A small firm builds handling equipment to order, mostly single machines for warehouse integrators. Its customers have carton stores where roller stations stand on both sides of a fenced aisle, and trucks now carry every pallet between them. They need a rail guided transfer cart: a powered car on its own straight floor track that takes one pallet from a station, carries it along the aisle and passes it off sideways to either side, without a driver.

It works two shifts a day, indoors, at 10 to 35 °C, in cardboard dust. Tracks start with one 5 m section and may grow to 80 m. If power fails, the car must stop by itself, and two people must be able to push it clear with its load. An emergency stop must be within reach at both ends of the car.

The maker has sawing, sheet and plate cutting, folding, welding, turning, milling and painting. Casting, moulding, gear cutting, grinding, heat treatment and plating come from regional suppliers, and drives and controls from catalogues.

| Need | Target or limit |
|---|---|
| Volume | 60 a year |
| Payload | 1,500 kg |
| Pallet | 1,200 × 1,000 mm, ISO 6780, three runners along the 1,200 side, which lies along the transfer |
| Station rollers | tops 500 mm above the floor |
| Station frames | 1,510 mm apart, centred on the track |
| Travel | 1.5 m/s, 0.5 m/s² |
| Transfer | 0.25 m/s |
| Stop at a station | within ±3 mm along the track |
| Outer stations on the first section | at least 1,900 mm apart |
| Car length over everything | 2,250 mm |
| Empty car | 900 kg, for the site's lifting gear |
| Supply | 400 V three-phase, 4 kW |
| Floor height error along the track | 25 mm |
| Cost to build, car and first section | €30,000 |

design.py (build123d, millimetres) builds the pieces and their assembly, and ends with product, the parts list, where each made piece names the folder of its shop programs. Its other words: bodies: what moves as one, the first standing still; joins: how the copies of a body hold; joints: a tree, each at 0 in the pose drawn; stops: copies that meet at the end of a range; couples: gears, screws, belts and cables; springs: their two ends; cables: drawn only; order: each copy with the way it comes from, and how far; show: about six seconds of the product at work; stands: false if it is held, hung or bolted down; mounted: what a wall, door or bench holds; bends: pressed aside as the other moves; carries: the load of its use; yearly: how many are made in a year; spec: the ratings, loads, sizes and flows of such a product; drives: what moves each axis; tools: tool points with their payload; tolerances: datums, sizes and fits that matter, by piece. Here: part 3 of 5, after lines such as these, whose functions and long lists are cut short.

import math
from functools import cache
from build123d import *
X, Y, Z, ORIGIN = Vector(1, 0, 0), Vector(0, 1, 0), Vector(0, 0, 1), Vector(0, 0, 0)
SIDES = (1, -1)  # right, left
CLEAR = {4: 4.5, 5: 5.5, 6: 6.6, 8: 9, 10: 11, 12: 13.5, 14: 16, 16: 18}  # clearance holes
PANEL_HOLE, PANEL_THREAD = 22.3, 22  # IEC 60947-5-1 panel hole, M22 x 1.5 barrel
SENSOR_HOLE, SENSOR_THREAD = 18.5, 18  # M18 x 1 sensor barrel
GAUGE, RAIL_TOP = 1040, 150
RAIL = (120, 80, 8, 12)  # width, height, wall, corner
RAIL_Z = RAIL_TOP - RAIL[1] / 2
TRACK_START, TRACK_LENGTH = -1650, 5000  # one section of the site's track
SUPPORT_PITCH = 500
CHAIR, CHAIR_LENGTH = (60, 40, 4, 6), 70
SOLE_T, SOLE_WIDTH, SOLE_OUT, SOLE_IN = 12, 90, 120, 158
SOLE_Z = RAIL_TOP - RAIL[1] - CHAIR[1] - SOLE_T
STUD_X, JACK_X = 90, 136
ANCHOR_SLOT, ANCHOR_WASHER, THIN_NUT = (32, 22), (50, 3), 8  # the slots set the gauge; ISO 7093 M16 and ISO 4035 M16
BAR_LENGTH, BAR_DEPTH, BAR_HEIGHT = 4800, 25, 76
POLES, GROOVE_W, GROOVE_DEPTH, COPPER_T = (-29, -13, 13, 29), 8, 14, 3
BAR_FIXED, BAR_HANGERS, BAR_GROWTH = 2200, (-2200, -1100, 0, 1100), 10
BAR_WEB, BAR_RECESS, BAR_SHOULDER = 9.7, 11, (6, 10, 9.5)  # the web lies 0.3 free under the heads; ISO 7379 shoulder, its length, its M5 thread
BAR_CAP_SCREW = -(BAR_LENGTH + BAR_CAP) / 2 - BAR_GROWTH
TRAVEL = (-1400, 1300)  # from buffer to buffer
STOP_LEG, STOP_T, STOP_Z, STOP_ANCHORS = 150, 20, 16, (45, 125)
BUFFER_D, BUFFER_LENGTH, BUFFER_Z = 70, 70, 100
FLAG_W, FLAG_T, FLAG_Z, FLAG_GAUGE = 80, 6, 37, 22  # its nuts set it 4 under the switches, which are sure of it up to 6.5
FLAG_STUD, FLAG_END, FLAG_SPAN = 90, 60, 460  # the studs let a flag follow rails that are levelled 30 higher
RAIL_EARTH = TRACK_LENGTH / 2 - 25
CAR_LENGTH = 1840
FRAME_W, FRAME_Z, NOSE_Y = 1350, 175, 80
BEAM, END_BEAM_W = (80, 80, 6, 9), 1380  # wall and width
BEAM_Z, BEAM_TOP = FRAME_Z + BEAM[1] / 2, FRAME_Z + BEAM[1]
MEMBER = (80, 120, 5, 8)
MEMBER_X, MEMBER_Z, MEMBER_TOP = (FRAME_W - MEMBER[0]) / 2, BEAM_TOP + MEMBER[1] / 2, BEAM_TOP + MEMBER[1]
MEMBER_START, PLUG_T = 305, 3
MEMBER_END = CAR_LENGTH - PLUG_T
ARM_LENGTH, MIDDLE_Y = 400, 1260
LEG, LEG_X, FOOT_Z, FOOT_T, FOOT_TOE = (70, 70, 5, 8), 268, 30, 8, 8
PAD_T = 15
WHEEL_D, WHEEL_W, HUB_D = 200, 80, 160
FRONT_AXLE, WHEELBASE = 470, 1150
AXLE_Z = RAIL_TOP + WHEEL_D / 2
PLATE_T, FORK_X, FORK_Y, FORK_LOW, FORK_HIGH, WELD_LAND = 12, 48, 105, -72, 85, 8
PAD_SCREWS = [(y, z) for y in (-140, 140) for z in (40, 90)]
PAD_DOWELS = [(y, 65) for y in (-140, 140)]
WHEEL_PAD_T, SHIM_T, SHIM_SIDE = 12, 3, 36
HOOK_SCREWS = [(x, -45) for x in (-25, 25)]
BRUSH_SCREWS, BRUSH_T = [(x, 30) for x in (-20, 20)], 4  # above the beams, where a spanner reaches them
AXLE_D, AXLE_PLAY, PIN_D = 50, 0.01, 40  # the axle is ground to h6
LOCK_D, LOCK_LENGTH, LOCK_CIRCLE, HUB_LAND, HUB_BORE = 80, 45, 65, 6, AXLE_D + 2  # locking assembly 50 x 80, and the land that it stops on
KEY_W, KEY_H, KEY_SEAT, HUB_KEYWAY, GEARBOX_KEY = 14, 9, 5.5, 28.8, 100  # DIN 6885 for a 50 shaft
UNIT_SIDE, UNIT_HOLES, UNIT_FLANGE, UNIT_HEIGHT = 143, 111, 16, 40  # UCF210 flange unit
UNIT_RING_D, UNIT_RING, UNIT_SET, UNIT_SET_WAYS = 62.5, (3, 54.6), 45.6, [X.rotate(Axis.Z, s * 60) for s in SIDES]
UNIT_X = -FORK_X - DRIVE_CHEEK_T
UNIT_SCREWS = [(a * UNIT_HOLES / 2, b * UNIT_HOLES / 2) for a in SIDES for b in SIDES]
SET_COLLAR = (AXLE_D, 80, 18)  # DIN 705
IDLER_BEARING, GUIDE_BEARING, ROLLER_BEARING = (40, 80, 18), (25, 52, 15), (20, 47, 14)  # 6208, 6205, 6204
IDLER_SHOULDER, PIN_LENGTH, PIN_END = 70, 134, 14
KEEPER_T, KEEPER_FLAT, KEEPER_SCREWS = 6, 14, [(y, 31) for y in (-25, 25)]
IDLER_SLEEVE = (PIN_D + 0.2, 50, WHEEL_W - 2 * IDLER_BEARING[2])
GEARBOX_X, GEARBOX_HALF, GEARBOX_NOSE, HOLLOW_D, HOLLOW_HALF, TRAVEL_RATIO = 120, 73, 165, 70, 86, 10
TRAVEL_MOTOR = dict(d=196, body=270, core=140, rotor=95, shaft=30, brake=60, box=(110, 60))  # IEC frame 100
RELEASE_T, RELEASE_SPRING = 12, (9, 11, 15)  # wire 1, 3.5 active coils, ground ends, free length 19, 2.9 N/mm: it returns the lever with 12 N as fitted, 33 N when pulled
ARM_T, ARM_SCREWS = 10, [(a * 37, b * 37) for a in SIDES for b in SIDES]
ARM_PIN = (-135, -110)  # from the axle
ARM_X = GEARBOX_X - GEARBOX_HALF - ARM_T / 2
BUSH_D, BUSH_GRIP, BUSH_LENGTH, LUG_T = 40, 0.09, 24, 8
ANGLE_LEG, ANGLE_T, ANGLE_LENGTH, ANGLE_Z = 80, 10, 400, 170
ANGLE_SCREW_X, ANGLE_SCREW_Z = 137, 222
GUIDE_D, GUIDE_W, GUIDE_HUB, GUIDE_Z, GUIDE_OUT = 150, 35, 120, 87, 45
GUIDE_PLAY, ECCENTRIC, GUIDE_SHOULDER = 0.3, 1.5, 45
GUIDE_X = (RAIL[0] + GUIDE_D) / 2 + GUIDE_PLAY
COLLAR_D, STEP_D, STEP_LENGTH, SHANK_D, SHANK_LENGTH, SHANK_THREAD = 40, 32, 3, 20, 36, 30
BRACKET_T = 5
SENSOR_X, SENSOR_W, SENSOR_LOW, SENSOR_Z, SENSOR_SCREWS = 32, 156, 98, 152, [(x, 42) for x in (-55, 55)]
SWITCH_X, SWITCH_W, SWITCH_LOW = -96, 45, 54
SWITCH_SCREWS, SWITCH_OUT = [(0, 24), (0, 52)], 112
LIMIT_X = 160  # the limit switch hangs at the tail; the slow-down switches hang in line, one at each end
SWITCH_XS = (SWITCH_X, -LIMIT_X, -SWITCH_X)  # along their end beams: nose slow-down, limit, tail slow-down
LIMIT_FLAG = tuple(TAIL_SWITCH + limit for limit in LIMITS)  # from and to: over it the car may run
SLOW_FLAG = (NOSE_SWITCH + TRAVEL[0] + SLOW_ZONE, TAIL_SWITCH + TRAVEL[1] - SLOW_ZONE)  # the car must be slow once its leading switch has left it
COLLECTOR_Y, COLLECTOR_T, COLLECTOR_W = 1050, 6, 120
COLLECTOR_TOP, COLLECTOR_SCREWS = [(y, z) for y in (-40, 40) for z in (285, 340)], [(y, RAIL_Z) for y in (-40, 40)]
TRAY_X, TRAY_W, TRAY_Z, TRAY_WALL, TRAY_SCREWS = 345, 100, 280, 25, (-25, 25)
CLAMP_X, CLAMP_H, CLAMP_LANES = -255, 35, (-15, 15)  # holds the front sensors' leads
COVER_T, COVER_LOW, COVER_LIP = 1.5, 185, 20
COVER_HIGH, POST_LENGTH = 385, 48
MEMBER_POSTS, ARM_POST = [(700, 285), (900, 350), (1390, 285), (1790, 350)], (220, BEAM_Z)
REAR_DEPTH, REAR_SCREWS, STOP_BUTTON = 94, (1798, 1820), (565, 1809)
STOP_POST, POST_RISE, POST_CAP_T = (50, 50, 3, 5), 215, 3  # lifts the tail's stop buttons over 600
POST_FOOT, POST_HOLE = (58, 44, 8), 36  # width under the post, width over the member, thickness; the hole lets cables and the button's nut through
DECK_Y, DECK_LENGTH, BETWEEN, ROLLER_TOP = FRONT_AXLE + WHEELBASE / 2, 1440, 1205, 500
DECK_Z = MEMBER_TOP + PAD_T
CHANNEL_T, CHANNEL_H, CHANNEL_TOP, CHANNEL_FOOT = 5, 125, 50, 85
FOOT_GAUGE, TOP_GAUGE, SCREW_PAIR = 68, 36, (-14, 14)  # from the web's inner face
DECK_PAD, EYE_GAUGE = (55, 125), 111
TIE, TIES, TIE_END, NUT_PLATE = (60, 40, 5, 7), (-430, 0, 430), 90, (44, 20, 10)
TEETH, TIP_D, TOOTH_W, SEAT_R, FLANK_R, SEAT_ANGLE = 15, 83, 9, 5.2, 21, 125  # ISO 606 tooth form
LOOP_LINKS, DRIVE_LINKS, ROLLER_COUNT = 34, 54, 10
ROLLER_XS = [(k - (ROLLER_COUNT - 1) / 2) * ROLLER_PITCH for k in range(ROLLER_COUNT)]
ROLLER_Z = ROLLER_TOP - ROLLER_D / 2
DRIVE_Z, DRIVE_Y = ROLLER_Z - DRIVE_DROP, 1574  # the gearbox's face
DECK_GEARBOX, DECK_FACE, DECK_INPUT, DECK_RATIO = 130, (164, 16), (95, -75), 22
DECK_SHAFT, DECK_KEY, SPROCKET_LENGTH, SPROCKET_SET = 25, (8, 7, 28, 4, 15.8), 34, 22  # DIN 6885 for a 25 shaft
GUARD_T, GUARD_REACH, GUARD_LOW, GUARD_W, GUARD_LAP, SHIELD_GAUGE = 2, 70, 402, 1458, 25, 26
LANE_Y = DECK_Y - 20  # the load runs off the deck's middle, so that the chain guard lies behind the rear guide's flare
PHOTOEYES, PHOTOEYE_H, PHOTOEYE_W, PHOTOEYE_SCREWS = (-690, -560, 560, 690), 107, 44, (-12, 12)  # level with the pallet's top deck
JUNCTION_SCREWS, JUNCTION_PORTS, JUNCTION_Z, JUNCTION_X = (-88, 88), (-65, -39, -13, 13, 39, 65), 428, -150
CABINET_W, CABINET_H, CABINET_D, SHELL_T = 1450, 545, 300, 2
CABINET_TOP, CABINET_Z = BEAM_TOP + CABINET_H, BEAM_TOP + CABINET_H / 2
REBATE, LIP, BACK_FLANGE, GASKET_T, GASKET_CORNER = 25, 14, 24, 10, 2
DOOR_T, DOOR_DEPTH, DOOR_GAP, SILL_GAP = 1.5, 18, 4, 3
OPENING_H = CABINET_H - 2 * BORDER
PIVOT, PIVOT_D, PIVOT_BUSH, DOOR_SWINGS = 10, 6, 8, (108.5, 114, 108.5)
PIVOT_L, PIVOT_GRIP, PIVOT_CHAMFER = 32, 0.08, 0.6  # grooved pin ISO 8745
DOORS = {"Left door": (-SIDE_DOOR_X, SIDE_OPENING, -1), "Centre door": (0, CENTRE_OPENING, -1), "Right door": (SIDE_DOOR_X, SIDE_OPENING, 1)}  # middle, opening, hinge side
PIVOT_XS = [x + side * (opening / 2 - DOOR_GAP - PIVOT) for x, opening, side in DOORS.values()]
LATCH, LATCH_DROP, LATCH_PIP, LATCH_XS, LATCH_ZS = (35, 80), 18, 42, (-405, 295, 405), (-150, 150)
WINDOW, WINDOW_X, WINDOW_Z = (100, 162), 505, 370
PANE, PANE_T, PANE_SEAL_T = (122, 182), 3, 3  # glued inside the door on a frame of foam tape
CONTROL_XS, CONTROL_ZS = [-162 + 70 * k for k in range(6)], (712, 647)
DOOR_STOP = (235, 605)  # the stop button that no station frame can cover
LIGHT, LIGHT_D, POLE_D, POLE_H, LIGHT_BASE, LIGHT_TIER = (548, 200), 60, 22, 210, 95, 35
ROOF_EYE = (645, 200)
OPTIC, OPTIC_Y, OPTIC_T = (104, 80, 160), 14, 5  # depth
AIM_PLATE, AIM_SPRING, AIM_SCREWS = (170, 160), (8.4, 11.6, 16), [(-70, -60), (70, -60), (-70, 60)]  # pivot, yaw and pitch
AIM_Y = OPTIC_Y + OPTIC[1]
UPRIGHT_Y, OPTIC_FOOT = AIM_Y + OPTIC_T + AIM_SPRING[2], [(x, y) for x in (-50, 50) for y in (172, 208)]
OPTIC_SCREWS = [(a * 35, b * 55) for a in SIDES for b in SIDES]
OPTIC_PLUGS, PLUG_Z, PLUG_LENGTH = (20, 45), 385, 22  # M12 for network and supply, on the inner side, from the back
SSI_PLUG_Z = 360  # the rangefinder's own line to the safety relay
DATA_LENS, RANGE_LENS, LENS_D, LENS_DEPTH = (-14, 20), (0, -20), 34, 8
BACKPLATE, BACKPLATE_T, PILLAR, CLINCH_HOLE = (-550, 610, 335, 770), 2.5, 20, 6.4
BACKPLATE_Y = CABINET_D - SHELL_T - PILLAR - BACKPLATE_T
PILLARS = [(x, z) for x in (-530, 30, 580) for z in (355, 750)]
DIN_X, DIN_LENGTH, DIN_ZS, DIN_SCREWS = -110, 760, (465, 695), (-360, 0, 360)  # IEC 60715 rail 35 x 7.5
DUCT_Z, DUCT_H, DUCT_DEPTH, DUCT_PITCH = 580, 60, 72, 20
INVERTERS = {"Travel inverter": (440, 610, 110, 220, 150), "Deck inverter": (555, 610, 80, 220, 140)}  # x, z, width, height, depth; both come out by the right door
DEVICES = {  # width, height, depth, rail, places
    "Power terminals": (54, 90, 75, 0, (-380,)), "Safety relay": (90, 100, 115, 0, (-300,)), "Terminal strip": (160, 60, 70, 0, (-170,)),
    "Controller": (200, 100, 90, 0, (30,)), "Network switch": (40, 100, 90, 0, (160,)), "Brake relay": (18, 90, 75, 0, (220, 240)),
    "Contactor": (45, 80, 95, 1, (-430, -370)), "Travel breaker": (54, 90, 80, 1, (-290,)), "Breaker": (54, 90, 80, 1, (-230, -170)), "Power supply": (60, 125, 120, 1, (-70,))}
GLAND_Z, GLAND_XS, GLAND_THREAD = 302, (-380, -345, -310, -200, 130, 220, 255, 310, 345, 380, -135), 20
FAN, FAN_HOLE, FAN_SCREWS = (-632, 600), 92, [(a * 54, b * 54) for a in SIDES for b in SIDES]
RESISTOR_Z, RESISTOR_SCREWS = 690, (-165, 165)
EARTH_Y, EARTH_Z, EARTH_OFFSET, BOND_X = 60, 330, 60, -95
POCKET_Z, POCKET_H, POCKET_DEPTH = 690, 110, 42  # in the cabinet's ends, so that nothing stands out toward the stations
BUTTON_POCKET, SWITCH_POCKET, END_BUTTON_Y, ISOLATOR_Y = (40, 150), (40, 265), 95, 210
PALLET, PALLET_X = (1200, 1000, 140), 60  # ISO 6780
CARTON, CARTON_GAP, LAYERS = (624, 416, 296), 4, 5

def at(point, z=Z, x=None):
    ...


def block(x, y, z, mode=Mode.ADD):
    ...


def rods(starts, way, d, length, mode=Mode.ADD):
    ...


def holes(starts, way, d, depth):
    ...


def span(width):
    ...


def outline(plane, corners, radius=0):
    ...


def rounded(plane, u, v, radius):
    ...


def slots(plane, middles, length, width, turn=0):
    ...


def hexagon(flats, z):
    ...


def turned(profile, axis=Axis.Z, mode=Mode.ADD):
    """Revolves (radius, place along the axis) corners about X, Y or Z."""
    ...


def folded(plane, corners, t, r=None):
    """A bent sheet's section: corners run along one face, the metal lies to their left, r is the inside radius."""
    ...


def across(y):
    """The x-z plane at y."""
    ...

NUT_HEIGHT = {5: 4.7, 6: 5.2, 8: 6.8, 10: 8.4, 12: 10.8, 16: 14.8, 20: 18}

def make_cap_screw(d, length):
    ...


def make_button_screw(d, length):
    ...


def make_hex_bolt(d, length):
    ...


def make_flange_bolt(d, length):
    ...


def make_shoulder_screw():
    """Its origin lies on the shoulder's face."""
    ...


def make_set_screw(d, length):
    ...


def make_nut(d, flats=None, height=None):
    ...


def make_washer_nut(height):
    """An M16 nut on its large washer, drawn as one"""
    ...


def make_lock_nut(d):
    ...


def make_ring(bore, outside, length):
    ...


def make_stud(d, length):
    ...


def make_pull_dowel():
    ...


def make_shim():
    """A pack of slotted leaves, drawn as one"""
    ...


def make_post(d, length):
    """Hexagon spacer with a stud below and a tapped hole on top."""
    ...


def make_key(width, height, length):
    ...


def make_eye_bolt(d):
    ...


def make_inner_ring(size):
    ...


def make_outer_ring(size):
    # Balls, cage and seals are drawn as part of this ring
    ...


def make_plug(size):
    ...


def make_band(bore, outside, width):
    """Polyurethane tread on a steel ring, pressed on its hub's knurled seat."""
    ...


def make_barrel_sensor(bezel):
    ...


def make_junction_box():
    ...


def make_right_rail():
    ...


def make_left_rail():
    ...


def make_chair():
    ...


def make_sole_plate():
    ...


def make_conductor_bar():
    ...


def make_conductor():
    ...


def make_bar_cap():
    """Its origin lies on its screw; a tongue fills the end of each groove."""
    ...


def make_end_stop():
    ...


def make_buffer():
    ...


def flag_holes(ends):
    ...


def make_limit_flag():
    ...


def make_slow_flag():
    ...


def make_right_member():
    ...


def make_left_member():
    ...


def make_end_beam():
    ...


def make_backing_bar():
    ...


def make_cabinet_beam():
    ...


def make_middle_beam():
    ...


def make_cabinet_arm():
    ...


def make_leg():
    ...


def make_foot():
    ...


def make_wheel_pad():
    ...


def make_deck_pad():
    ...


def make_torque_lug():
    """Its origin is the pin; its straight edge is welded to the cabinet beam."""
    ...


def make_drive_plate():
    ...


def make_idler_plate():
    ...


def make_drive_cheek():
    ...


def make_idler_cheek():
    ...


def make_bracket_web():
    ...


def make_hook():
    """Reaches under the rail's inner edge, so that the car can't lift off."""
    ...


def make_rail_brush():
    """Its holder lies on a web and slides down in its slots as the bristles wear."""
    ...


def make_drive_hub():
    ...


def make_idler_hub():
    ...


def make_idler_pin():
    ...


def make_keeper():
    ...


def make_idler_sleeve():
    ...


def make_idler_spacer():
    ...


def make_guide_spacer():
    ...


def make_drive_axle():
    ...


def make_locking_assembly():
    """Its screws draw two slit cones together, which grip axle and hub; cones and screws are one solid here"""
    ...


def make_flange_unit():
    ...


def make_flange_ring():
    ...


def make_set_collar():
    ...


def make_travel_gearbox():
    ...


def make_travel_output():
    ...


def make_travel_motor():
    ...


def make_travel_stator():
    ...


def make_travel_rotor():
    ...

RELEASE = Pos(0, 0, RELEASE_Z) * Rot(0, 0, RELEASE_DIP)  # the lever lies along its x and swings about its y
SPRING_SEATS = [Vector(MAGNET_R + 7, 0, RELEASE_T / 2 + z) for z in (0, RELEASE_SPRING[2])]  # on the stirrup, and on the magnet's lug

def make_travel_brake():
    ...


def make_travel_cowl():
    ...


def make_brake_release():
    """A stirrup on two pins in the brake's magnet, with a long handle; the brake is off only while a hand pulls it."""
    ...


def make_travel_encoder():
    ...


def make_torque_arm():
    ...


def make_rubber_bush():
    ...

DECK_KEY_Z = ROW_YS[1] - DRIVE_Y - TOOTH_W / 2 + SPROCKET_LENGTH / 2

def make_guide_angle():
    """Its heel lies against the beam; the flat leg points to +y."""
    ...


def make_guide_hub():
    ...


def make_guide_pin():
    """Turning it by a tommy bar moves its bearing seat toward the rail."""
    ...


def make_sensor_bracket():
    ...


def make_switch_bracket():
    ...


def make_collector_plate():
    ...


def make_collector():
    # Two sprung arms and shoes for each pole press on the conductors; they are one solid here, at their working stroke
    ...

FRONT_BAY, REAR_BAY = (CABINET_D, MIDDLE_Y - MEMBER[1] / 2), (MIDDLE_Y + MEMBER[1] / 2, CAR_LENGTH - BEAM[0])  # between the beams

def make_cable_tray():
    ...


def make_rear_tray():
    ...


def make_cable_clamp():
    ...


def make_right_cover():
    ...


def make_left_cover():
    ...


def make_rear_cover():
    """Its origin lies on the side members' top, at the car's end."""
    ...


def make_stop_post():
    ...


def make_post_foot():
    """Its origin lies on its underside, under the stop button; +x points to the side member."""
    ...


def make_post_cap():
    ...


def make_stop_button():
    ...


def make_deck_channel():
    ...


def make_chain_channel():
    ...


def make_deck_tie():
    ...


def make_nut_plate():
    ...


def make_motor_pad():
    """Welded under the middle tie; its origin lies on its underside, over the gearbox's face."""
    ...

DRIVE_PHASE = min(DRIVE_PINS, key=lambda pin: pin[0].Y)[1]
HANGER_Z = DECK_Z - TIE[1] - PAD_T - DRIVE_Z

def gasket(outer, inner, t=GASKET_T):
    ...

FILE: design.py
def make_window_seal():
    return gasket(PANE, WINDOW, PANE_SEAL_T)


@cache
def make_window_pane():
    with BuildPart() as pane:
        block(span(PANE[0]), (0, PANE_T), span(PANE[1]))
    return pane.part


@cache
def make_hinge_knuckle():
    """Its flag is welded inside the door; its origin lies on the pin's axis."""
    with BuildPart() as knuckle:
        rods([Z * -10], Z, 12, 20)
        block(span(9), (DOOR_T - PIVOT, DOOR_T - PIVOT + 3), span(20))
        block(span(4), (DOOR_T - PIVOT, 0), span(20))
        holes([Z * -10], Z, PIVOT_D, 20)
    return knuckle.part


@cache
def make_hinge_pin():
    """The plain half turns in the bush; the grooved half grips in the knuckle."""
    r = PIVOT_D / 2
    with BuildPart() as pin:
        # The three taper grooves' ridges, 6.25 across before fitting, are drawn as a cone
        turned([(0, 0), (r - PIVOT_CHAMFER, 0), (r, PIVOT_CHAMFER), (r, PIVOT_L / 2), (r + PIVOT_GRIP / 2, PIVOT_L), (0, PIVOT_L)])
    return pin.part


@cache
def make_hinge_bush(flange):
    with BuildPart() as bush:
        turned([(PIVOT_D / 2 + 0.05, -5), (PIVOT_BUSH / 2, -5), (PIVOT_BUSH / 2, 0), (6, 0), (6, flange), (PIVOT_D / 2 + 0.05, flange)])
    return bush.part


CAM_Y = REBATE + SHELL_T


@cache
def make_latch():
    with BuildPart() as latch:
        extrude(rounded(Plane.XY, span(LATCH[0]), (LATCH_DROP - LATCH[1] / 2, LATCH_DROP + LATCH[1] / 2), 12), 4)
        chamfer(latch.edges().group_by(Axis.Z)[-1], 1.5)
        rods([ORIGIN], -Z, PANEL_THREAD, CAM_Y - 0.2)
        rods([Y * LATCH_PIP], -Z, 6, 3)
        holes([Z * 4], -Z, 14.1, CAM_Y + 4)
    return latch.part


@cache
def make_latch_lever():
    with BuildPart() as lever:
        turned([(0, -CAM_Y), (7, -CAM_Y), (7, 4.1), (12, 4.1), (12, 9), (9, 11), (0, 11)])
        extrude(rounded(Plane.XY.offset(4.6), span(22), (0, 52), 10), 4)
        block(span(9), span(9), (-CAM_Y - 3.8, -CAM_Y))
        holes([Z * (-CAM_Y - 3.8)], Z, 6, 14)
        block(span(1.6), span(9), (8, 11), Mode.SUBTRACT)  # key slot
    return lever.part


@cache
def make_latch_cam():
    with BuildPart() as cam:
        extrude(rounded(Plane.XY, (-11, 18), span(20), 4), -4)
        block(span(9), span(9), (-4, 0), Mode.SUBTRACT)
        nose = [rounded(Plane.XY.offset(z), (16, reach), span(width), 2) for z, reach, width in ((0, 35, 6), (-6, 46, 32))]  # ramps that draw the door onto its gasket
        loft(nose)
        extrude(nose[1], -1.5)
    return cam.part


def panel_device(front):
    with BuildPart() as device:
        turned([(0, -45), (10.5, -45), (10.5, -22), (PANEL_THREAD / 2, -22), (PANEL_THREAD / 2, 0), (14.5, 0), *front])
    return device.part


@cache
def make_pilot_lamp():
    return panel_device([(14.5, 3), (12, 4), (11, 8), (7, 10), (0, 10.5)])


@cache
def make_push_button():
    return panel_device([(14.5, 6), (13.5, 7), (11.5, 7), (11.5, 4), (11, 4), (11, 7.5), (0, 8)])


def make_key_switch():
    with BuildPart() as switch:
        add(panel_device([(14.5, 6), (13.5, 7), (8, 7), (8, 8), (0, 8)]))
        block(span(1.6), span(9), (2, 8), Mode.SUBTRACT)  # key slot
    return switch.part


def make_light_pole():
    with BuildPart() as pole:
        turned([(7, -16), (PANEL_THREAD / 2, -16), (PANEL_THREAD / 2, 0), (19, 0), (19, 6), (POLE_D / 2 + 2, 14), (POLE_D / 2, 14), (POLE_D / 2, POLE_H + 20), (7, POLE_H + 20)])
    return pole.part


def make_light_base():
    r = LIGHT_D / 2
    with BuildPart() as base:
        turned([(POLE_D / 2, 0), (r - 6, 0), (r, 6), (r, 24), (r - 2, 24), (r - 2, 28), (r, 28), (r, LIGHT_BASE), (r - 3, LIGHT_BASE), (r - 3, LIGHT_BASE + 4), (0, LIGHT_BASE + 4), (0, 24), (POLE_D / 2, 24)])
    return base.part


@cache
def make_light_tier():
    r, h = LIGHT_D / 2, LIGHT_TIER
    with BuildPart() as tier:
        turned([(r - 3, 0), (r - 1, 0), (r, 1), (r, h - 1), (r - 1, h), (r - 3, h), (r - 3, h + 4), (0, h + 4), (0, 4), (r - 3, 4)])
    return tier.part


def make_light_cap():
    r = LIGHT_D / 2
    with BuildPart() as cap:
        turned([(r - 3, 0), (r, 0), (r, 12), (r - 4, 17), (0, 18), (0, 4), (r - 3, 4)])
    return cap.part


@cache
def make_optic_bracket():
    """Its origin lies on the cabinet's floor, at its upright's face; its foot spans both beams."""
    t, floor = OPTIC_T, BEAM_TOP + SHELL_T
    with BuildPart() as bracket:
        extrude(folded(Plane.YZ, [(0, WINDOW_Z + AIM_PLATE[1] / 2 - floor), (0, 0), (160, 0)], t), AIM_PLATE[0] / 2, both=True)
        holes([(x, y - UPRIGHT_Y, 0) for x, y in OPTIC_FOOT], Z, CLEAR[6], t)  # wide for M5
        holes([(x, 0, WINDOW_Z + z - floor) for x, z in AIM_SCREWS], Y, 6, t)
    return bracket.part


@cache
def make_aiming_plate():
    """Three springs press it against three screws' heads, which tilt it."""
    with BuildPart() as plate:
        extrude(rounded(Plane.XZ, *map(span, AIM_PLATE), 8), OPTIC_T, dir=Y)
        holes([(x, 0, z) for x, z in OPTIC_SCREWS], Y, CLEAR[5], OPTIC_T)
        holes([(x, 0, z) for x, z in AIM_SCREWS], Y, CLEAR[6], OPTIC_T)
    return plate.part


def optic(side, lens, second):
    w, depth, h = OPTIC
    with BuildPart() as device:
        extrude(rounded(Plane.XZ, span(w), span(h), 5), depth, dir=Y)
        extrude(rounded(Plane.XZ, span(w - 12), span(h - 12), 3), LENS_DEPTH, dir=Y, mode=Mode.SUBTRACT)
        holes([(x, LENS_DEPTH, z) for x, z in (lens, second)], Y, LENS_D, 4)
        holes([(x, depth, z) for x, z in OPTIC_SCREWS], -Y, 5, 12)
        rods([(-side * w / 2, depth - y, PLUG_Z - WINDOW_Z) for y in OPTIC_PLUGS], X * -side, 15, PLUG_LENGTH)
    return device.part


def make_data_link():
    return optic(-1, DATA_LENS, (DATA_LENS[0], -35))


def make_rangefinder():
    with BuildPart() as device:
        add(optic(1, RANGE_LENS, (RANGE_LENS[0], 35)))
        rods([(-OPTIC[0] / 2, OPTIC[1] - OPTIC_PLUGS[0], SSI_PLUG_Z - WINDOW_Z)], -X, 15, PLUG_LENGTH)
    return device.part


@cache
def make_lens():
    with BuildPart() as lens:
        turned([(0, 0), (LENS_D / 2, 0), (LENS_D / 2, 4), (11, 7), (0, 8)])
    return lens.part


def inverter_screws(name):
    x, z, w, h, _ = INVERTERS[name]
    return [(x + a * (w / 2 - 14), z + b * (h / 2 + 9)) for a in SIDES for b in SIDES]


DIN_HOLES = [(DIN_X + x, z) for z in DIN_ZS for x in DIN_SCREWS]
DUCT_HOLES = [(DIN_X + x, DUCT_Z) for x in DIN_SCREWS]
INVERTER_HOLES = [hole for name in INVERTERS for hole in inverter_screws(name)]
PANEL_NUTS = DIN_HOLES + DUCT_HOLES + INVERTER_HOLES


def make_backplate():
    with BuildPart() as plate:
        extrude(rounded(Plane.XZ, BACKPLATE[:2], BACKPLATE[2:], 6), BACKPLATE_T, dir=Y)
        holes([(x, 0, z) for x, z in PILLARS], Y, CLEAR[8], BACKPLATE_T)
        holes([(x, 0, z) for x, z in PANEL_NUTS], Y, CLINCH_HOLE, BACKPLATE_T)
    return plate.part


@cache
def make_mounting_rail():
    upper = [(0, 13.5), (-6.5, 13.5), (-6.5, 17.5), (-7.5, 17.5), (-7.5, 12.5), (-1, 12.5)]
    with BuildPart() as rail:
        extrude(outline(Plane.YZ, upper + [(y, -z) for y, z in upper[::-1]]), DIN_LENGTH / 2, both=True)
        extrude(slots(Plane.XZ, [(x, 0) for x in DIN_SCREWS], 18, CLEAR[5]), 1, mode=Mode.SUBTRACT)
    return rail.part


@cache
def make_device(name):
    """A device whose sprung foot clips on the mounting rail."""
    w, h, depth = DEVICES[name][:3]
    upper = [(-7.5, 17.5), (-6.5, 17.5), (-6.5, 17), (-4.5, 17.8), (-4.5, 19), (-16, 19), (-16, 21), (-4.5, 21), (-4.5, h / 2), (-70 + 2, h / 2), (-70 + 2, h / 4), (-depth, h / 4)]
    ways = max(round(w / 18), 1)
    with BuildPart() as device:
        extrude(outline(Plane.YZ, upper + [(y, -z) for y, z in upper[::-1]]), w / 2, both=True)
        holes([((k + 0.5) * w / ways - w / 2, -68, s * 3 * h / 8) for k in range(ways) for s in SIDES], Y, 6, 3)  # terminal screws
        if name in ("Travel breaker", "Breaker"):
            block(span(w - 8), (-depth - 10, -depth), (0, 8))
    return device.part


@cache
def make_inverter(name):
    x, z, w, h, depth = INVERTERS[name]
    with BuildPart() as inverter:
        extrude(rounded(Plane.XZ, span(w), span(h), 4), depth)
        block(span(w), (-3, 0), span(h + 36))
        block(span(w - 24), (-depth - 6, -depth), (20, 100))  # keypad
        for k in range(5):
            block(((k - 2) * 13 - 3, (k - 2) * 13 + 3), (-35, -6), span(h), Mode.SUBTRACT)  # cooling fins
        holes([(u - x, 0, v - z) for u, v in inverter_screws(name)], -Y, CLEAR[5], 3)
    return inverter.part


DUCT_SLOTS = [x for x in range(-480, 261, DUCT_PITCH)]


def make_wiring_duct():
    with BuildPart() as duct:
        block(span(DIN_LENGTH), (-DUCT_DEPTH, 0), span(DUCT_H))
        block(span(DIN_LENGTH), (-DUCT_DEPTH, -2), span(DUCT_H - 4), Mode.SUBTRACT)
        with Locations(*[(x - DIN_X, -4, 0) for x in DUCT_SLOTS]):
            Box(9, DUCT_DEPTH, DUCT_H, align=(Align.CENTER, Align.MAX, Align.CENTER), mode=Mode.SUBTRACT)
        extrude(slots(Plane.XZ, [(x, 0) for x in DIN_SCREWS], 14, CLEAR[5]), 2, mode=Mode.SUBTRACT)
    return duct.part


@cache
def make_gland():
    with BuildPart() as gland:
        extrude(hexagon(24, 0), 5)
        turned([(0, -9), (GLAND_THREAD / 2, -9), (GLAND_THREAD / 2, 5), (12, 7), (12, 19), (8.5, 24), (0, 24)])
        holes([Z * -9], Z, 13, 33)  # its seal, which closes on the cable and grips it, is left out
    return gland.part


def filter_frame(depth):
    extrude(rounded(Plane.XY, span(122), span(122), 5), 6)  # its filter mat and its gasket are left out
    extrude(rounded(Plane.XY, span(FAN_HOLE - 1), span(FAN_HOLE - 1), 3), -depth)
    holes([ORIGIN], -Z, 84, depth - 3)
    for z in (0, -depth):
        extrude(slots(Plane.XY.offset(z), [(s * 30, 9 * k) for s in SIDES for k in range(-3, 4)], 18, 5), 6, mode=Mode.SUBTRACT)
    holes([(x, y, 0) for x, y in FAN_SCREWS], Z, CLEAR[5], 6)


def make_filter_fan():
    with BuildPart() as fan:
        filter_frame(45)
        rods([Z * -45], Z, 36, 38)
    return fan.part


def make_exit_filter():
    with BuildPart() as outlet:
        filter_frame(12)
    return outlet.part


def make_braking_resistor():
    with BuildPart() as resistor:
        block(span(2 * RESISTOR_SCREWS[1] + 24), (0, 2), span(80))
        block(span(300), (0, 60), span(80))
        block(span(296), (2, 58), span(76), Mode.SUBTRACT)
        rods([(-150, 30, 0)], X, 40, 300)
        rods([(GLAND_XS[k], 48, -40) for k in (4, 10)], -Z, 16, 14)  # leads of the resistor and of its thermal switch
        extrude(slots(Plane.XY, [(16 * k, 28) for k in range(-7, 8)], 36, 6, 90), 50, mode=Mode.SUBTRACT)
        extrude(slots(Plane.XY.offset(-30), [(16 * k, 28) for k in range(-7, 8)], 36, 6, 90), -20, mode=Mode.SUBTRACT)
        holes([X * x for x in RESISTOR_SCREWS], Y, CLEAR[5], 2)
    return resistor.part


@cache
def make_earth_stud():
    with BuildPart() as stud:
        turned([(0, 0), (5, 0), (5, 2), (3, 2), (3, 14), (0, 14)])
    return stud.part


# Load

def make_pallet():
    length, width, height = PALLET
    with BuildPart() as pallet:
        extrude(rounded(Plane.XY.offset(height - 35), span(length), span(width), 25), 35)
        for y in (75 - width / 2, 0, width / 2 - 75):
            extrude(outline(across(y), [(12 - length / 2, 0), (length / 2 - 12, 0), (length / 2, 12), (length / 2, 22), (-length / 2, 22), (-length / 2, 12)]), 72, both=True)
            for x in (80 - length / 2, 0, length / 2 - 80):
                extrude(rounded(Plane.XY.offset(22), (x - 75, x + 75), (y - 70, y + 70), 20), height - 57)
    return pallet.part


@cache
def make_carton():
    with BuildPart() as carton:
        block(span(CARTON[0] - CARTON_GAP), span(CARTON[1] - CARTON_GAP), (0, CARTON[2]))
        chamfer(carton.edges(), 4)
    return carton.part


def carton_places():
    """Three cartons end on and two side on; each layer is turned against the one below."""
    long, short, high = CARTON
    layer = [Pos(k * short, -short / 2) * Rot(0, 0, 90) for k in (-1, 0, 1)] + [Pos(s * long / 2, long / 2) for s in (-1, 1)]
    return [Pos(PALLET_X, LANE_Y, ROLLER_TOP + PALLET[2] + k * high) * Rot(0, 0, 180 * (k % 2)) * place for k in range(LAYERS) for place in layer]


# Places that several pieces share

TRACK_Y = TRACK_START + TRACK_LENGTH / 2
HANDS = [Rot(0, 0, 0), Rot(0, 0, 180)]
SUPPORTS = [Pos(side * GAUGE / 2, TRACK_START + (k + 0.5) * SUPPORT_PITCH) * hand for side, hand in zip(SIDES, HANDS) for k in range(TRACK_LENGTH // SUPPORT_PITCH)]
STOPS = [Pos(s * LEG_X, y) * hand for y, hand in zip((CAR_LENGTH + BUFFER_LENGTH + TRAVEL[1], NOSE_Y - BUFFER_LENGTH + TRAVEL[0]), HANDS) for s in SIDES]
FLAGS = [Pos(x, sum(ends) / 2) * hand * Pos(FLAG_GAUGE, 0) for x, ends, hand in zip((LIMIT_X, SWITCH_X), (LIMIT_FLAG, SLOW_FLAG), HANDS)]
FLAG_STUDS = [flag * Pos(FLAG_GAUGE, y) for flag, ends in zip(FLAGS, (LIMIT_FLAG, SLOW_FLAG)) for y in flag_holes(ends)]
RAIL_STUDS = [support * Pos(s * STUD_X, 0) for support in SUPPORTS for s in SIDES]
BAR = Pos(-(GAUGE + RAIL[0]) / 2, TRACK_Y, RAIL_Z)
ENDS = [Pos(0, NOSE_Y), Pos(0, CAR_LENGTH) * HANDS[1]]  # on the end beams' outer faces, +y inward
SENSORS = [end * Pos(way * SENSOR_X, 0) for end, way in zip(ENDS, SIDES)]
SWITCHES = [ENDS[k > 0] * Pos(x, 0) for k, x in enumerate(SWITCH_XS)]
WHEELS = [Pos(side * GAUGE / 2, y, AXLE_Z) * hand for y in (FRONT_AXLE, FRONT_AXLE + WHEELBASE) for side, hand in zip(SIDES, HANDS)]
DRIVEN, IDLERS = WHEELS[:2], WHEELS[2:]
INWARD = (1, -1, -1, 1)  # which of a bracket's webs faces the car's middle
BRUSHES = [wheel * HANDS[s > 0] * Pos(0, FORK_Y + PLATE_T) for wheel, s in zip(WHEELS, INWARD)]
FLANGE_UNITS = [wheel * at(X * UNIT_X, -X, Z) for wheel in DRIVEN]
WEB_Y, CHEEK_X = FORK_Y + PLATE_T, -FORK_X - PLATE_T
GEARBOX = Pos(GEARBOX_X, FRONT_AXLE, AXLE_Z)
TRAVEL_FLANGE = GEARBOX * at(Y * GEARBOX_NOSE, Y, X)
TORQUE_PIN = Vector(ARM_X, FRONT_AXLE + ARM_PIN[0], AXLE_Z + ARM_PIN[1])
GUIDE_PINS = [at((GAUGE / 2 + s * GUIDE_X, y, ANGLE_Z), Z, Y * way) for y, way in ((NOSE_Y - GUIDE_OUT, 1), (CAR_LENGTH + GUIDE_OUT, -1)) for s in SIDES]
GUIDES = [pin * Pos(ECCENTRIC, 0, GUIDE_Z - ANGLE_Z) for pin in GUIDE_PINS]
TRAYS = [(TRAY_X, FRONT_BAY), (-TRAY_X, FRONT_BAY), (-TRAY_X, REAR_BAY)]
CLAMP = Pos(CLAMP_X, CABINET_D - BEAM[0] / 2, FRAME_Z)
POSTS = [at((s * FRAME_W / 2, y, z), X * s) for s in SIDES for y, z in MEMBER_POSTS + [ARM_POST]]
CHANNELS = [Pos(0, DECK_Y - s * BETWEEN / 2, DECK_Z) * hand for s, hand in zip(SIDES, HANDS)]
FENCES = [channel * Pos(0, 0, CHANNEL_H + lift) for channel, lift in zip(CHANNELS, (0, GUARD_T))]
EYE_BRACKETS = [CHANNELS[0] * Pos(x, 0, CHANNEL_H) for x in PHOTOEYES]
ROLLERS = [at((x, DECK_Y + BETWEEN / 2, ROLLER_Z), -Y, Z.rotate(Axis.Y, 180 / TEETH * (k % 2))) for k, x in enumerate(ROLLER_XS)]
ROLLER_ENDS = [roller * end for roller in ROLLERS for end in (Pos(0, 0, 0), at(Z * BETWEEN, -Z))]
MIDDLE_LOOP = ROLLER_COUNT // 2 - 1

LOOPS = [k for k in range(ROLLER_COUNT - 1) if k != MIDDLE_LOOP]
DECK_DRIVE = Pos(0, DRIVE_Y, DRIVE_Z)
REAR_WEB = Pos(0, DECK_Y + BETWEEN / 2, DECK_Z)
DECK_OUTPUT = DECK_DRIVE * at(ORIGIN, Y, X.rotate(Axis.Y, -DRIVE_PHASE))
DECK_FLANGE = DECK_DRIVE * at((*DECK_INPUT, 0), X, -Y)
SPROCKET = DECK_OUTPUT * Pos(0, 0, DECK_KEY_Z - SPROCKET_LENGTH / 2)
JUNCTIONS = [at((0, DECK_Y - BETWEEN / 2 - CHANNEL_T, JUNCTION_Z), -Y, X), Pos(JUNCTION_X, MIDDLE_Y, BEAM_TOP)]
PIVOTS = [at((x, PIVOT, CABINET_Z - s * OPENING_H / 2), Z * s, X * s) for x in PIVOT_XS for s in SIDES]
LATCHES = [at((x, 0, CABINET_Z + z - LATCH_DROP), -Y, X) for x in LATCH_XS for z in LATCH_ZS]
CONTROLS = [at((x, 0, z), -Y, X) for z in CONTROL_ZS for x in CONTROL_XS]
FRONT_STOP = at((DOOR_STOP[0], 0, DOOR_STOP[1]), -Y, X)
TOWER = Pos(*LIGHT, CABINET_TOP)
ROOF_EYES = [Pos(s * ROOF_EYE[0], ROOF_EYE[1], CABINET_TOP) * hand for s, hand in zip(SIDES, HANDS)]
EARTH_XS = [x - side * EARTH_OFFSET for x, (_, _, side) in zip(PIVOT_XS, DOORS.values())]
EARTH_STUDS = [at((x, DOOR_T, EARTH_Z), Y) for x in EARTH_XS] + [at((x, EARTH_Y, BEAM_TOP + SHELL_T)) for x in EARTH_XS]
STOP_POSTS = [Pos(s * STOP_BUTTON[0], STOP_BUTTON[1], MEMBER_TOP + COVER_T) * hand for s, hand in zip(SIDES, HANDS)]
STOP_BUTTONS = [post * Pos(0, 0, POST_FOOT[2] + POST_RISE) for post in STOP_POSTS]  # under the posts' caps
POCKETS = [at((s * (CABINET_W / 2 - POCKET_DEPTH), END_BUTTON_Y, POCKET_Z), X * s, Y) for s in SIDES]
ISOLATOR = POCKETS[1] * Pos(ISOLATOR_Y - END_BUTTON_Y, 0)
AIMS = [at((s * WINDOW_X + x, AIM_Y, WINDOW_Z + z), -Y) for s in SIDES for x, z in AIM_SCREWS]


def on_backplate(x, z):
    return Pos(x, BACKPLATE_Y, z)


def device_copies(name):
    *_, rail, xs = DEVICES[name]
    return [on_backplate(x, DIN_ZS[rail]) * make_device(name) for x in xs]


if __name__ == "__main__":
    panel_nut, sensor_nut = make_nut(PANEL_THREAD, 27, 6), make_nut(SENSOR_THREAD, 24, 4)
    assembly = Compound(children=[
        Pos(GAUGE / 2, TRACK_Y, RAIL_Z) * make_right_rail(),  # Right rail-1
        Pos(-GAUGE / 2, TRACK_Y, RAIL_Z) * make_left_rail(),  # Left rail-1
        *[at((s * GAUGE / 2, TRACK_Y + end * TRACK_LENGTH / 2, RAIL_Z), Y * end, X) * make_plug(RAIL) for end in SIDES for s in SIDES],  # Rail plug
        *[s * Pos(0, 0, SOLE_Z + SOLE_T + CHAIR[1] / 2) * make_chair() for s in SUPPORTS],  # Chair
        *[s * Pos(0, 0, SOLE_Z) * make_sole_plate() for s in SUPPORTS],  # Sole plate
        *[stud * Pos(0, 0, 50) * make_stud(16, 50) for stud in RAIL_STUDS],  # Rail anchor
        *[stud * at(Z * SOLE_Z, -Z) * make_washer_nut(THIN_NUT) for stud in RAIL_STUDS],  # Levelling nut
        *[stud * Pos(0, 0, SOLE_Z + SOLE_T) * make_washer_nut(NUT_HEIGHT[16]) for stud in RAIL_STUDS],  # Anchor nut
        *[s * Pos(-JACK_X, 0, 55) * make_hex_bolt(12, 55) for s in SUPPORTS],  # Jack screw
        *[s * Pos(-JACK_X, 0, SOLE_Z + SOLE_T) * make_nut(12) for s in SUPPORTS],  # Jack nut
        *[at((s * (GAUGE - RAIL[0]) / 2, TRACK_Y + RAIL_EARTH, RAIL_Z), X * -s) * make_hex_bolt(6, 10) for s in SIDES],  # Earth screw
        BAR * make_conductor_bar(),  # Conductor bar-1
        *[BAR * Pos(GROOVE_DEPTH - BAR_DEPTH, 0, z) * make_conductor() for z in POLES],  # Conductor
        BAR * Pos(0, BAR_CAP_SCREW, 0) * make_bar_cap(),  # Bar cap-1
        *[BAR * at((-BAR_WEB, y, 0), -X) * make_cap_screw(6, 16) for y in (BAR_FIXED, BAR_CAP_SCREW)],  # Bar screw
        *[BAR * at(Y * y, -X) * make_shoulder_screw() for y in BAR_HANGERS],  # Bar shoulder screw
        *[stop * Pos(0, 0, STOP_Z) * make_end_stop() for stop in STOPS],  # End stop
        *[stop * Pos(0, y, 55) * make_stud(16, 55) for stop in STOPS for y in STOP_ANCHORS],  # Stop anchor
        *[stop * Pos(0, y, z) * make_nut(16) for z in (STOP_Z - NUT_HEIGHT[16], STOP_Z + STOP_T) for stop in STOPS for y in STOP_ANCHORS],  # Stop nut
        *[stop * at(Z * BUFFER_Z, -Y) * make_buffer() for stop in STOPS],  # Buffer
        FLAGS[0] * Pos(0, 0, FLAG_Z) * make_limit_flag(),  # Limit flag-1
        FLAGS[1] * Pos(0, 0, FLAG_Z) * make_slow_flag(),  # Slow flag-1
        *[stud * Pos(0, 0, FLAG_STUD) * make_stud(12, FLAG_STUD) for stud in FLAG_STUDS],  # Flag anchor
        *[stud * Pos(0, 0, z) * make_nut(12) for z in (FLAG_Z - NUT_HEIGHT[12], FLAG_Z + FLAG_T) for stud in FLAG_STUDS],  # Flag nut

        Pos(MEMBER_X, 0, MEMBER_Z) * make_right_member(),  # Right member-1
        Pos(-MEMBER_X, 0, MEMBER_Z) * make_left_member(),  # Left member-1
        *[end * Pos(0, BEAM[0] / 2, BEAM_Z) * make_end_beam() for end in ENDS],  # End beam
        *[end * Pos(s * GAUGE / 2 * way, BEAM[2], ANGLE_SCREW_Z) * make_backing_bar() for end, way in zip(ENDS, SIDES) for s in SIDES],  # Backing bar
        Pos(0, CABINET_D - BEAM[0] / 2, BEAM_Z) * make_cabinet_beam(),  # Cabinet beam-1
        Pos(0, MIDDLE_Y, BEAM_Z) * make_middle_beam(),  # Middle beam-1
        *[Pos(s * MEMBER_X, NOSE_Y + BEAM[0], BEAM_Z) * Rot(0, 90 - 90 * s, 0) * make_cabinet_arm() for s in SIDES],  # Cabinet arm
        *[Pos(s * LEG_X, y, FOOT_Z + FOOT_T) * make_leg() for y in (NOSE_Y + LEG[1] / 2, CAR_LENGTH - LEG[1] / 2) for s in SIDES],  # Leg
        *[end * Pos(s * LEG_X * way, LEG[1] / 2, FOOT_Z) * make_foot() for end, way in zip(ENDS, SIDES) for s in SIDES],  # Foot
        *[wheel * Pos(SHIM_T - CHEEK_X, 0, 0) * make_wheel_pad() for wheel in WHEELS],  # Wheel pad
        *[channel * Pos(s * MEMBER_X * way, 0, -PAD_T) * make_deck_pad() for channel, way in zip(CHANNELS, SIDES) for s in SIDES],  # Deck pad
        *[Pos(TORQUE_PIN + X * (s * (BUSH_LENGTH + LUG_T) / 2)) * make_torque_lug() for s in SIDES],  # Torque lug
        *[at((s * MEMBER_X, y, MEMBER_Z), way, X) * make_plug(MEMBER) for y, way in ((MEMBER_START, -Y), (MEMBER_END, Y)) for s in SIDES],  # Member plug
        *[at((s * FRAME_W / 2, MIDDLE_Y, BEAM_Z), X * s, Z) * make_plug(MEMBER) for s in SIDES],  # Member plug
        *[at((s * END_BEAM_W / 2, y, BEAM_Z), X * s, Z) * make_plug(BEAM) for y in (NOSE_Y + BEAM[0] / 2, CAR_LENGTH - BEAM[0] / 2) for s in SIDES],  # Beam plug
        *[at((s * MEMBER_X, NOSE_Y + BEAM[0] + ARM_LENGTH, BEAM_Z), Y, X) * make_plug(BEAM) for s in SIDES],  # Beam plug
        *[channel * Pos(s * MEMBER_X, -EYE_GAUGE, 0) * make_eye_bolt(16) for channel in CHANNELS for s in SIDES],  # Lifting eye
        at((BOND_X, CABINET_D, BEAM_Z), Y) * make_hex_bolt(6, 10),  # Earth screw-3

        *[wheel * Pos(FORK_X, 0, 0) * make_drive_plate() for wheel in DRIVEN],  # Drive plate
        *[wheel * Pos(UNIT_X, 0, 0) * make_drive_cheek() for wheel in DRIVEN],  # Drive cheek
        *[wheel * Pos(FORK_X, 0, 0) * make_idler_plate() for wheel in IDLERS],  # Idler plate
        *[wheel * Pos(CHEEK_X, 0, 0) * make_idler_cheek() for wheel in IDLERS],  # Idler cheek
        *[wheel * Pos(0, s * (FORK_Y + PLATE_T / 2), 0) * make_bracket_web() for wheel in WHEELS for s in SIDES],  # Bracket web
        *[wheel * at((FORK_X, y, z), -X) * make_cap_screw(12, 30) for wheel in WHEELS for y, z in PAD_SCREWS],  # Bracket screw
        *[wheel * at((-CHEEK_X, y, z), X, Y * y) * make_shim() for wheel in WHEELS for y, z in PAD_SCREWS],  # Bracket shim
        *[wheel * at((FORK_X, y, z), X) * make_pull_dowel() for wheel in WHEELS for y, z in PAD_DOWELS],  # Bracket dowel
        *[wheel * Pos(0, s * (WEB_Y + PLATE_T / 2), 0) * make_hook() for wheel, s in zip(WHEELS, INWARD)],  # Hook
        *[wheel * at((x, s * (WEB_Y + PLATE_T), z), Y * s) * make_cap_screw(10, 25) for wheel, s in zip(WHEELS, INWARD) for x, z in HOOK_SCREWS],  # Hook screw
        *[brush * make_rail_brush() for brush in BRUSHES],  # Rail brush
        *[brush * at((x, BRUSH_T, z), Y) * make_flange_bolt(8, 16) for brush in BRUSHES for x, z in BRUSH_SCREWS],  # Brush screw
        *[wheel * at(X * (-WHEEL_W / 2), X) * make_band(HUB_D, WHEEL_D, WHEEL_W) for wheel in WHEELS],  # Tyre
        *[wheel * at(X * (-WHEEL_W / 2), X, Z) * make_drive_hub() for wheel in DRIVEN],  # Drive hub
        Pos(0, FRONT_AXLE, AXLE_Z) * make_drive_axle(),  # Drive axle-1
        GEARBOX * Pos(0, 0, AXLE_D / 2 - KEY_SEAT) * make_key(KEY_W, KEY_H, GEARBOX_KEY),  # Gearbox key-1
        *[wheel * at(X * (HUB_LAND - WHEEL_W / 2), X, Z) * make_locking_assembly() for wheel in DRIVEN],  # Locking assembly
        *[unit * make_flange_unit() for unit in FLANGE_UNITS],  # Flange bearing
        *[unit * make_flange_ring() for unit in FLANGE_UNITS],  # Flange bearing ring
        *[unit * at(Z * UNIT_SET + way * ((AXLE_D - AXLE_PLAY) / 2 + 10), way) * make_set_screw(10, 10) for unit in FLANGE_UNITS for way in UNIT_SET_WAYS],  # Ring set screw
        *[wheel * at((UNIT_X - UNIT_FLANGE, y, z), -X) * make_cap_screw(14, 30) for wheel in DRIVEN for y, z in UNIT_SCREWS],  # Bearing screw
        *[GEARBOX * at(X * (s * HOLLOW_HALF), X * s, Z) * make_set_collar() for s in SIDES],  # Set collar
        *[GEARBOX * at((s * (HOLLOW_HALF + SET_COLLAR[2] / 2), 0, (AXLE_D - AXLE_PLAY) / 2 + 16)) * make_set_screw(10, 16) for s in SIDES],  # Collar screw
        *[wheel * at(X * (-WHEEL_W / 2), X) * make_idler_hub() for wheel in IDLERS],  # Idler hub
        *[wheel * at(X * (s * WHEEL_W / 2), X * -s) * make_outer_ring(IDLER_BEARING) for wheel in IDLERS for s in SIDES],  # Idler bearing outer
        *[wheel * at(X * (s * WHEEL_W / 2), X * -s) * make_inner_ring(IDLER_BEARING) for wheel in IDLERS for s in SIDES],  # Idler bearing inner
        *[wheel * at(X * (-IDLER_SLEEVE[2] / 2), X) * make_idler_sleeve() for wheel in IDLERS],  # Idler sleeve
        *[wheel * at(X * (s * WHEEL_W / 2), X * s) * make_idler_spacer() for wheel in IDLERS for s in SIDES],  # Idler spacer
        *[wheel * at(X * (CHEEK_X - PIN_END), X, Z) * make_idler_pin() for wheel in IDLERS],  # Idler pin
        *[wheel * Pos(CHEEK_X - KEEPER_T, 0, 0) * make_keeper() for wheel in IDLERS],  # Keeper
        *[wheel * at((CHEEK_X - KEEPER_T, y, z), -X) * make_cap_screw(8, 16) for wheel in IDLERS for y, z in KEEPER_SCREWS],  # Keeper screw with thread lock

        GEARBOX * make_travel_gearbox(),  # Travel gearbox-1
        GEARBOX * make_travel_output(),  # Travel output-1
        TRAVEL_FLANGE * make_travel_motor(),  # Travel motor-1
        TRAVEL_FLANGE * make_travel_stator(),  # Travel stator-1
        TRAVEL_FLANGE * make_travel_rotor(),  # Travel rotor-1
        TRAVEL_FLANGE * make_travel_brake(),  # Travel brake-1
        TRAVEL_FLANGE * make_travel_cowl(),  # Travel cowl-1
        TRAVEL_FLANGE * RELEASE * make_brake_release(),  # Brake release-1
        TRAVEL_FLANGE * RELEASE * Pos(SPRING_SEATS[0]) * make_ring(*RELEASE_SPRING),  # Release spring-1
        TRAVEL_FLANGE * Pos(0, 0, TRAVEL_MOTOR["body"] + TRAVEL_MOTOR["brake"] + 36) * make_travel_encoder(),  # Travel encoder-1
        GEARBOX * Pos(-GEARBOX_HALF - ARM_T, 0, 0) * make_torque_arm(),  # Torque arm-1
        *[GEARBOX * at((-GEARBOX_HALF - ARM_T, y, z), -X) * make_cap_screw(10, 25) for y, z in ARM_SCREWS],  # Arm screw
        at(TORQUE_PIN - X * (BUSH_LENGTH / 2), X) * make_rubber_bush(),  # Rubber bush-1
        at(TORQUE_PIN + X * (BUSH_LENGTH / 2 + LUG_T), X) * make_hex_bolt(12, 60),  # Torque bolt-1
        at(TORQUE_PIN - X * (BUSH_LENGTH / 2 + LUG_T), -X) * make_lock_nut(12),  # Torque nut-1

        *[end * Pos(s * GAUGE / 2 * way, 0, ANGLE_Z) * HANDS[1] * make_guide_angle() for end, way in zip(ENDS, SIDES) for s in SIDES],  # Guide angle
        *[end * at((s * GAUGE / 2 + k * ANGLE_SCREW_X, -ANGLE_T, ANGLE_SCREW_Z), -Y) * make_cap_screw(12, 30) for end in ENDS for s in SIDES for k in SIDES],  # Angle screw
        *[pin * make_guide_pin() for pin in GUIDE_PINS],  # Guide pin
        *[pin * Pos(0, 0, ANGLE_T) * make_lock_nut(SHANK_D) for pin in GUIDE_PINS],  # Guide nut
        *[guide * make_guide_hub() for guide in GUIDES],  # Guide hub
        *[guide * make_band(GUIDE_HUB, GUIDE_D, GUIDE_W) for guide in GUIDES],  # Guide tyre
        *[guide * Pos(0, 0, z) * make_outer_ring(GUIDE_BEARING) for guide in GUIDES for z in (GUIDE_W - GUIDE_BEARING[2], 0)],  # Guide bearing outer
        *[guide * Pos(0, 0, z) * make_inner_ring(GUIDE_BEARING) for guide in GUIDES for z in (GUIDE_W - GUIDE_BEARING[2], 0)],  # Guide bearing inner
        *[guide * Pos(0, 0, GUIDE_BEARING[2]) * make_guide_spacer() for guide in GUIDES],  # Guide spacer
        *[guide * Pos(0, 0, -2.5) * make_ring(10.5, 30, 2.5) for guide in GUIDES],  # Guide washer
        *[guide * at(Z * -2.5, -Z) * make_hex_bolt(10, 20) for guide in GUIDES],  # Guide screw with thread lock

        *[place * Pos(0, 0, FRAME_Z) * make_sensor_bracket() for place in SENSORS],  # Sensor bracket
        *[place * at(Z * SENSOR_Z, -Y) * make_barrel_sensor(28) for place in SENSORS],  # Obstacle sensor
        *[place * at((0, BRACKET_T, SENSOR_Z), Y, X) * sensor_nut for place in SENSORS],  # Sensor nut
        *[switch * Pos(0, 0, FRAME_Z) * make_switch_bracket() for switch in SWITCHES],  # Switch bracket
        SWITCHES[1] * at((0, SWITCH_OUT, SWITCH_LOW), -Z) * make_barrel_sensor(24),  # Limit switch-1
        *[switch * at((0, SWITCH_OUT, SWITCH_LOW), -Z) * make_barrel_sensor(24) for switch in SWITCHES[::2]],  # Slow-down switch
        *[switch * at((0, SWITCH_OUT, SWITCH_LOW + BRACKET_T)) * sensor_nut for switch in SWITCHES],  # Sensor nut
        *[place * at((x, y, FRAME_Z - BRACKET_T), -Z) * make_cap_screw(6, 12) for place in SENSORS for x, y in SENSOR_SCREWS],  # Sensor screw
        *[switch * at((x, y, FRAME_Z - BRACKET_T), -Z) * make_cap_screw(6, 12) for switch in SWITCHES for x, y in SWITCH_SCREWS],  # Sensor screw
        Pos(-FRAME_W / 2, COLLECTOR_Y, 0) * make_collector_plate(),  # Collector plate-1
        Pos(-FRAME_W / 2, COLLECTOR_Y, RAIL_Z) * make_collector(),  # Collector-1
        *[at((-FRAME_W / 2 - COLLECTOR_T, COLLECTOR_Y + y, z), -X) * make_cap_screw(5, 12) for y, z in COLLECTOR_TOP],  # Plate screw
        *[at((-FRAME_W / 2 - COLLECTOR_T, COLLECTOR_Y + y, z), -X) * make_cap_screw(8, 16) for y, z in COLLECTOR_SCREWS],  # Collector screw
        *[Pos(s * TRAY_X, sum(FRONT_BAY) / 2, TRAY_Z) * make_cable_tray() for s in SIDES],  # Cable tray
        Pos(-TRAY_X, sum(REAR_BAY) / 2, TRAY_Z) * make_rear_tray(),  # Rear tray-1
        *[at((middle + x, bay[k] + s * COVER_T, BEAM_Z), Y * s) * make_button_screw(5, 10) for k, s in enumerate(SIDES) for middle, bay in TRAYS for x in TRAY_SCREWS],  # Tray screw
        CLAMP * make_cable_clamp(),  # Cable clamp-1
        CLAMP * at(Z * -CLAMP_H, -Z) * make_cap_screw(6, 45),  # Clamp screw-1
        *[place * make_junction_box() for place in JUNCTIONS],  # Junction box
        *[place * Pos(x, 0, 6) * make_cap_screw(5, 12) for place in JUNCTIONS for x in JUNCTION_SCREWS],  # Junction screw
        *[post * make_post(5, POST_LENGTH) for post in POSTS],  # Cover post
        Pos(FRAME_W / 2 + POST_LENGTH, 0, 0) * make_right_cover(),  # Right cover-1
        Pos(-FRAME_W / 2 - POST_LENGTH, 0, 0) * make_left_cover(),  # Left cover-1
        *[post * Pos(0, 0, POST_LENGTH + COVER_T) * make_button_screw(5, 10) for post in POSTS],  # Cover screw
        Pos(0, CAR_LENGTH, MEMBER_TOP) * make_rear_cover(),  # Rear cover-1
        *[post * make_post_foot() for post in STOP_POSTS],  # Post foot
        *[post * Pos(0, 0, POST_FOOT[2]) * make_stop_post() for post in STOP_POSTS],  # Stop post
        *[place * make_post_cap() for place in STOP_BUTTONS],  # Post cap
        *[Pos(s * MEMBER_X, y, MEMBER_TOP + COVER_T + POST_FOOT[2]) * make_button_screw(5, 16) for s in SIDES for y in REAR_SCREWS],  # Post screw
        *[place * Pos(0, 0, POST_CAP_T) * make_stop_button() for place in STOP_BUTTONS],  # Emergency stop button
        *[pocket * make_stop_button() for pocket in POCKETS],  # Emergency stop button
        FRONT_STOP * make_stop_button(),  # Emergency stop button-5
        *[place * at(ORIGIN, -Z) * panel_nut for place in STOP_BUTTONS],  # Button nut
        *[pocket * at(Z * -SHELL_T, -Z) * panel_nut for pocket in POCKETS],  # Button nut
        FRONT_STOP * at(Z * -DOOR_T, -Z) * panel_nut,  # Button nut-5

        CHANNELS[0] * make_deck_channel(),  # Deck channel-1
        CHANNELS[1] * make_chain_channel(),  # Chain channel-1
        *[Pos(x, DECK_Y, DECK_Z - TIE[1] / 2) * make_deck_tie() for x in TIES],  # Deck tie
        *[channel * Pos(x * way, -FOOT_GAUGE, -TIE[2]) * make_nut_plate() for x in TIES for channel, way in zip(CHANNELS, SIDES)],  # Nut plate
        DECK_DRIVE * Pos(0, 0, HANGER_Z) * make_motor_pad(),  # Motor pad-1
        *[channel * at((x * way, -TIE_END, -TIE[1] / 2), -Y, X) * make_plug(TIE) for channel, way in zip(CHANNELS, SIDES) for x in TIES],  # Tie plug
        *[channel * Pos(tie + x, -FOOT_GAUGE, CHANNEL_T) * make_cap_screw(8, 20) for channel in CHANNELS for tie in TIES for x in SCREW_PAIR],  # Tie screw
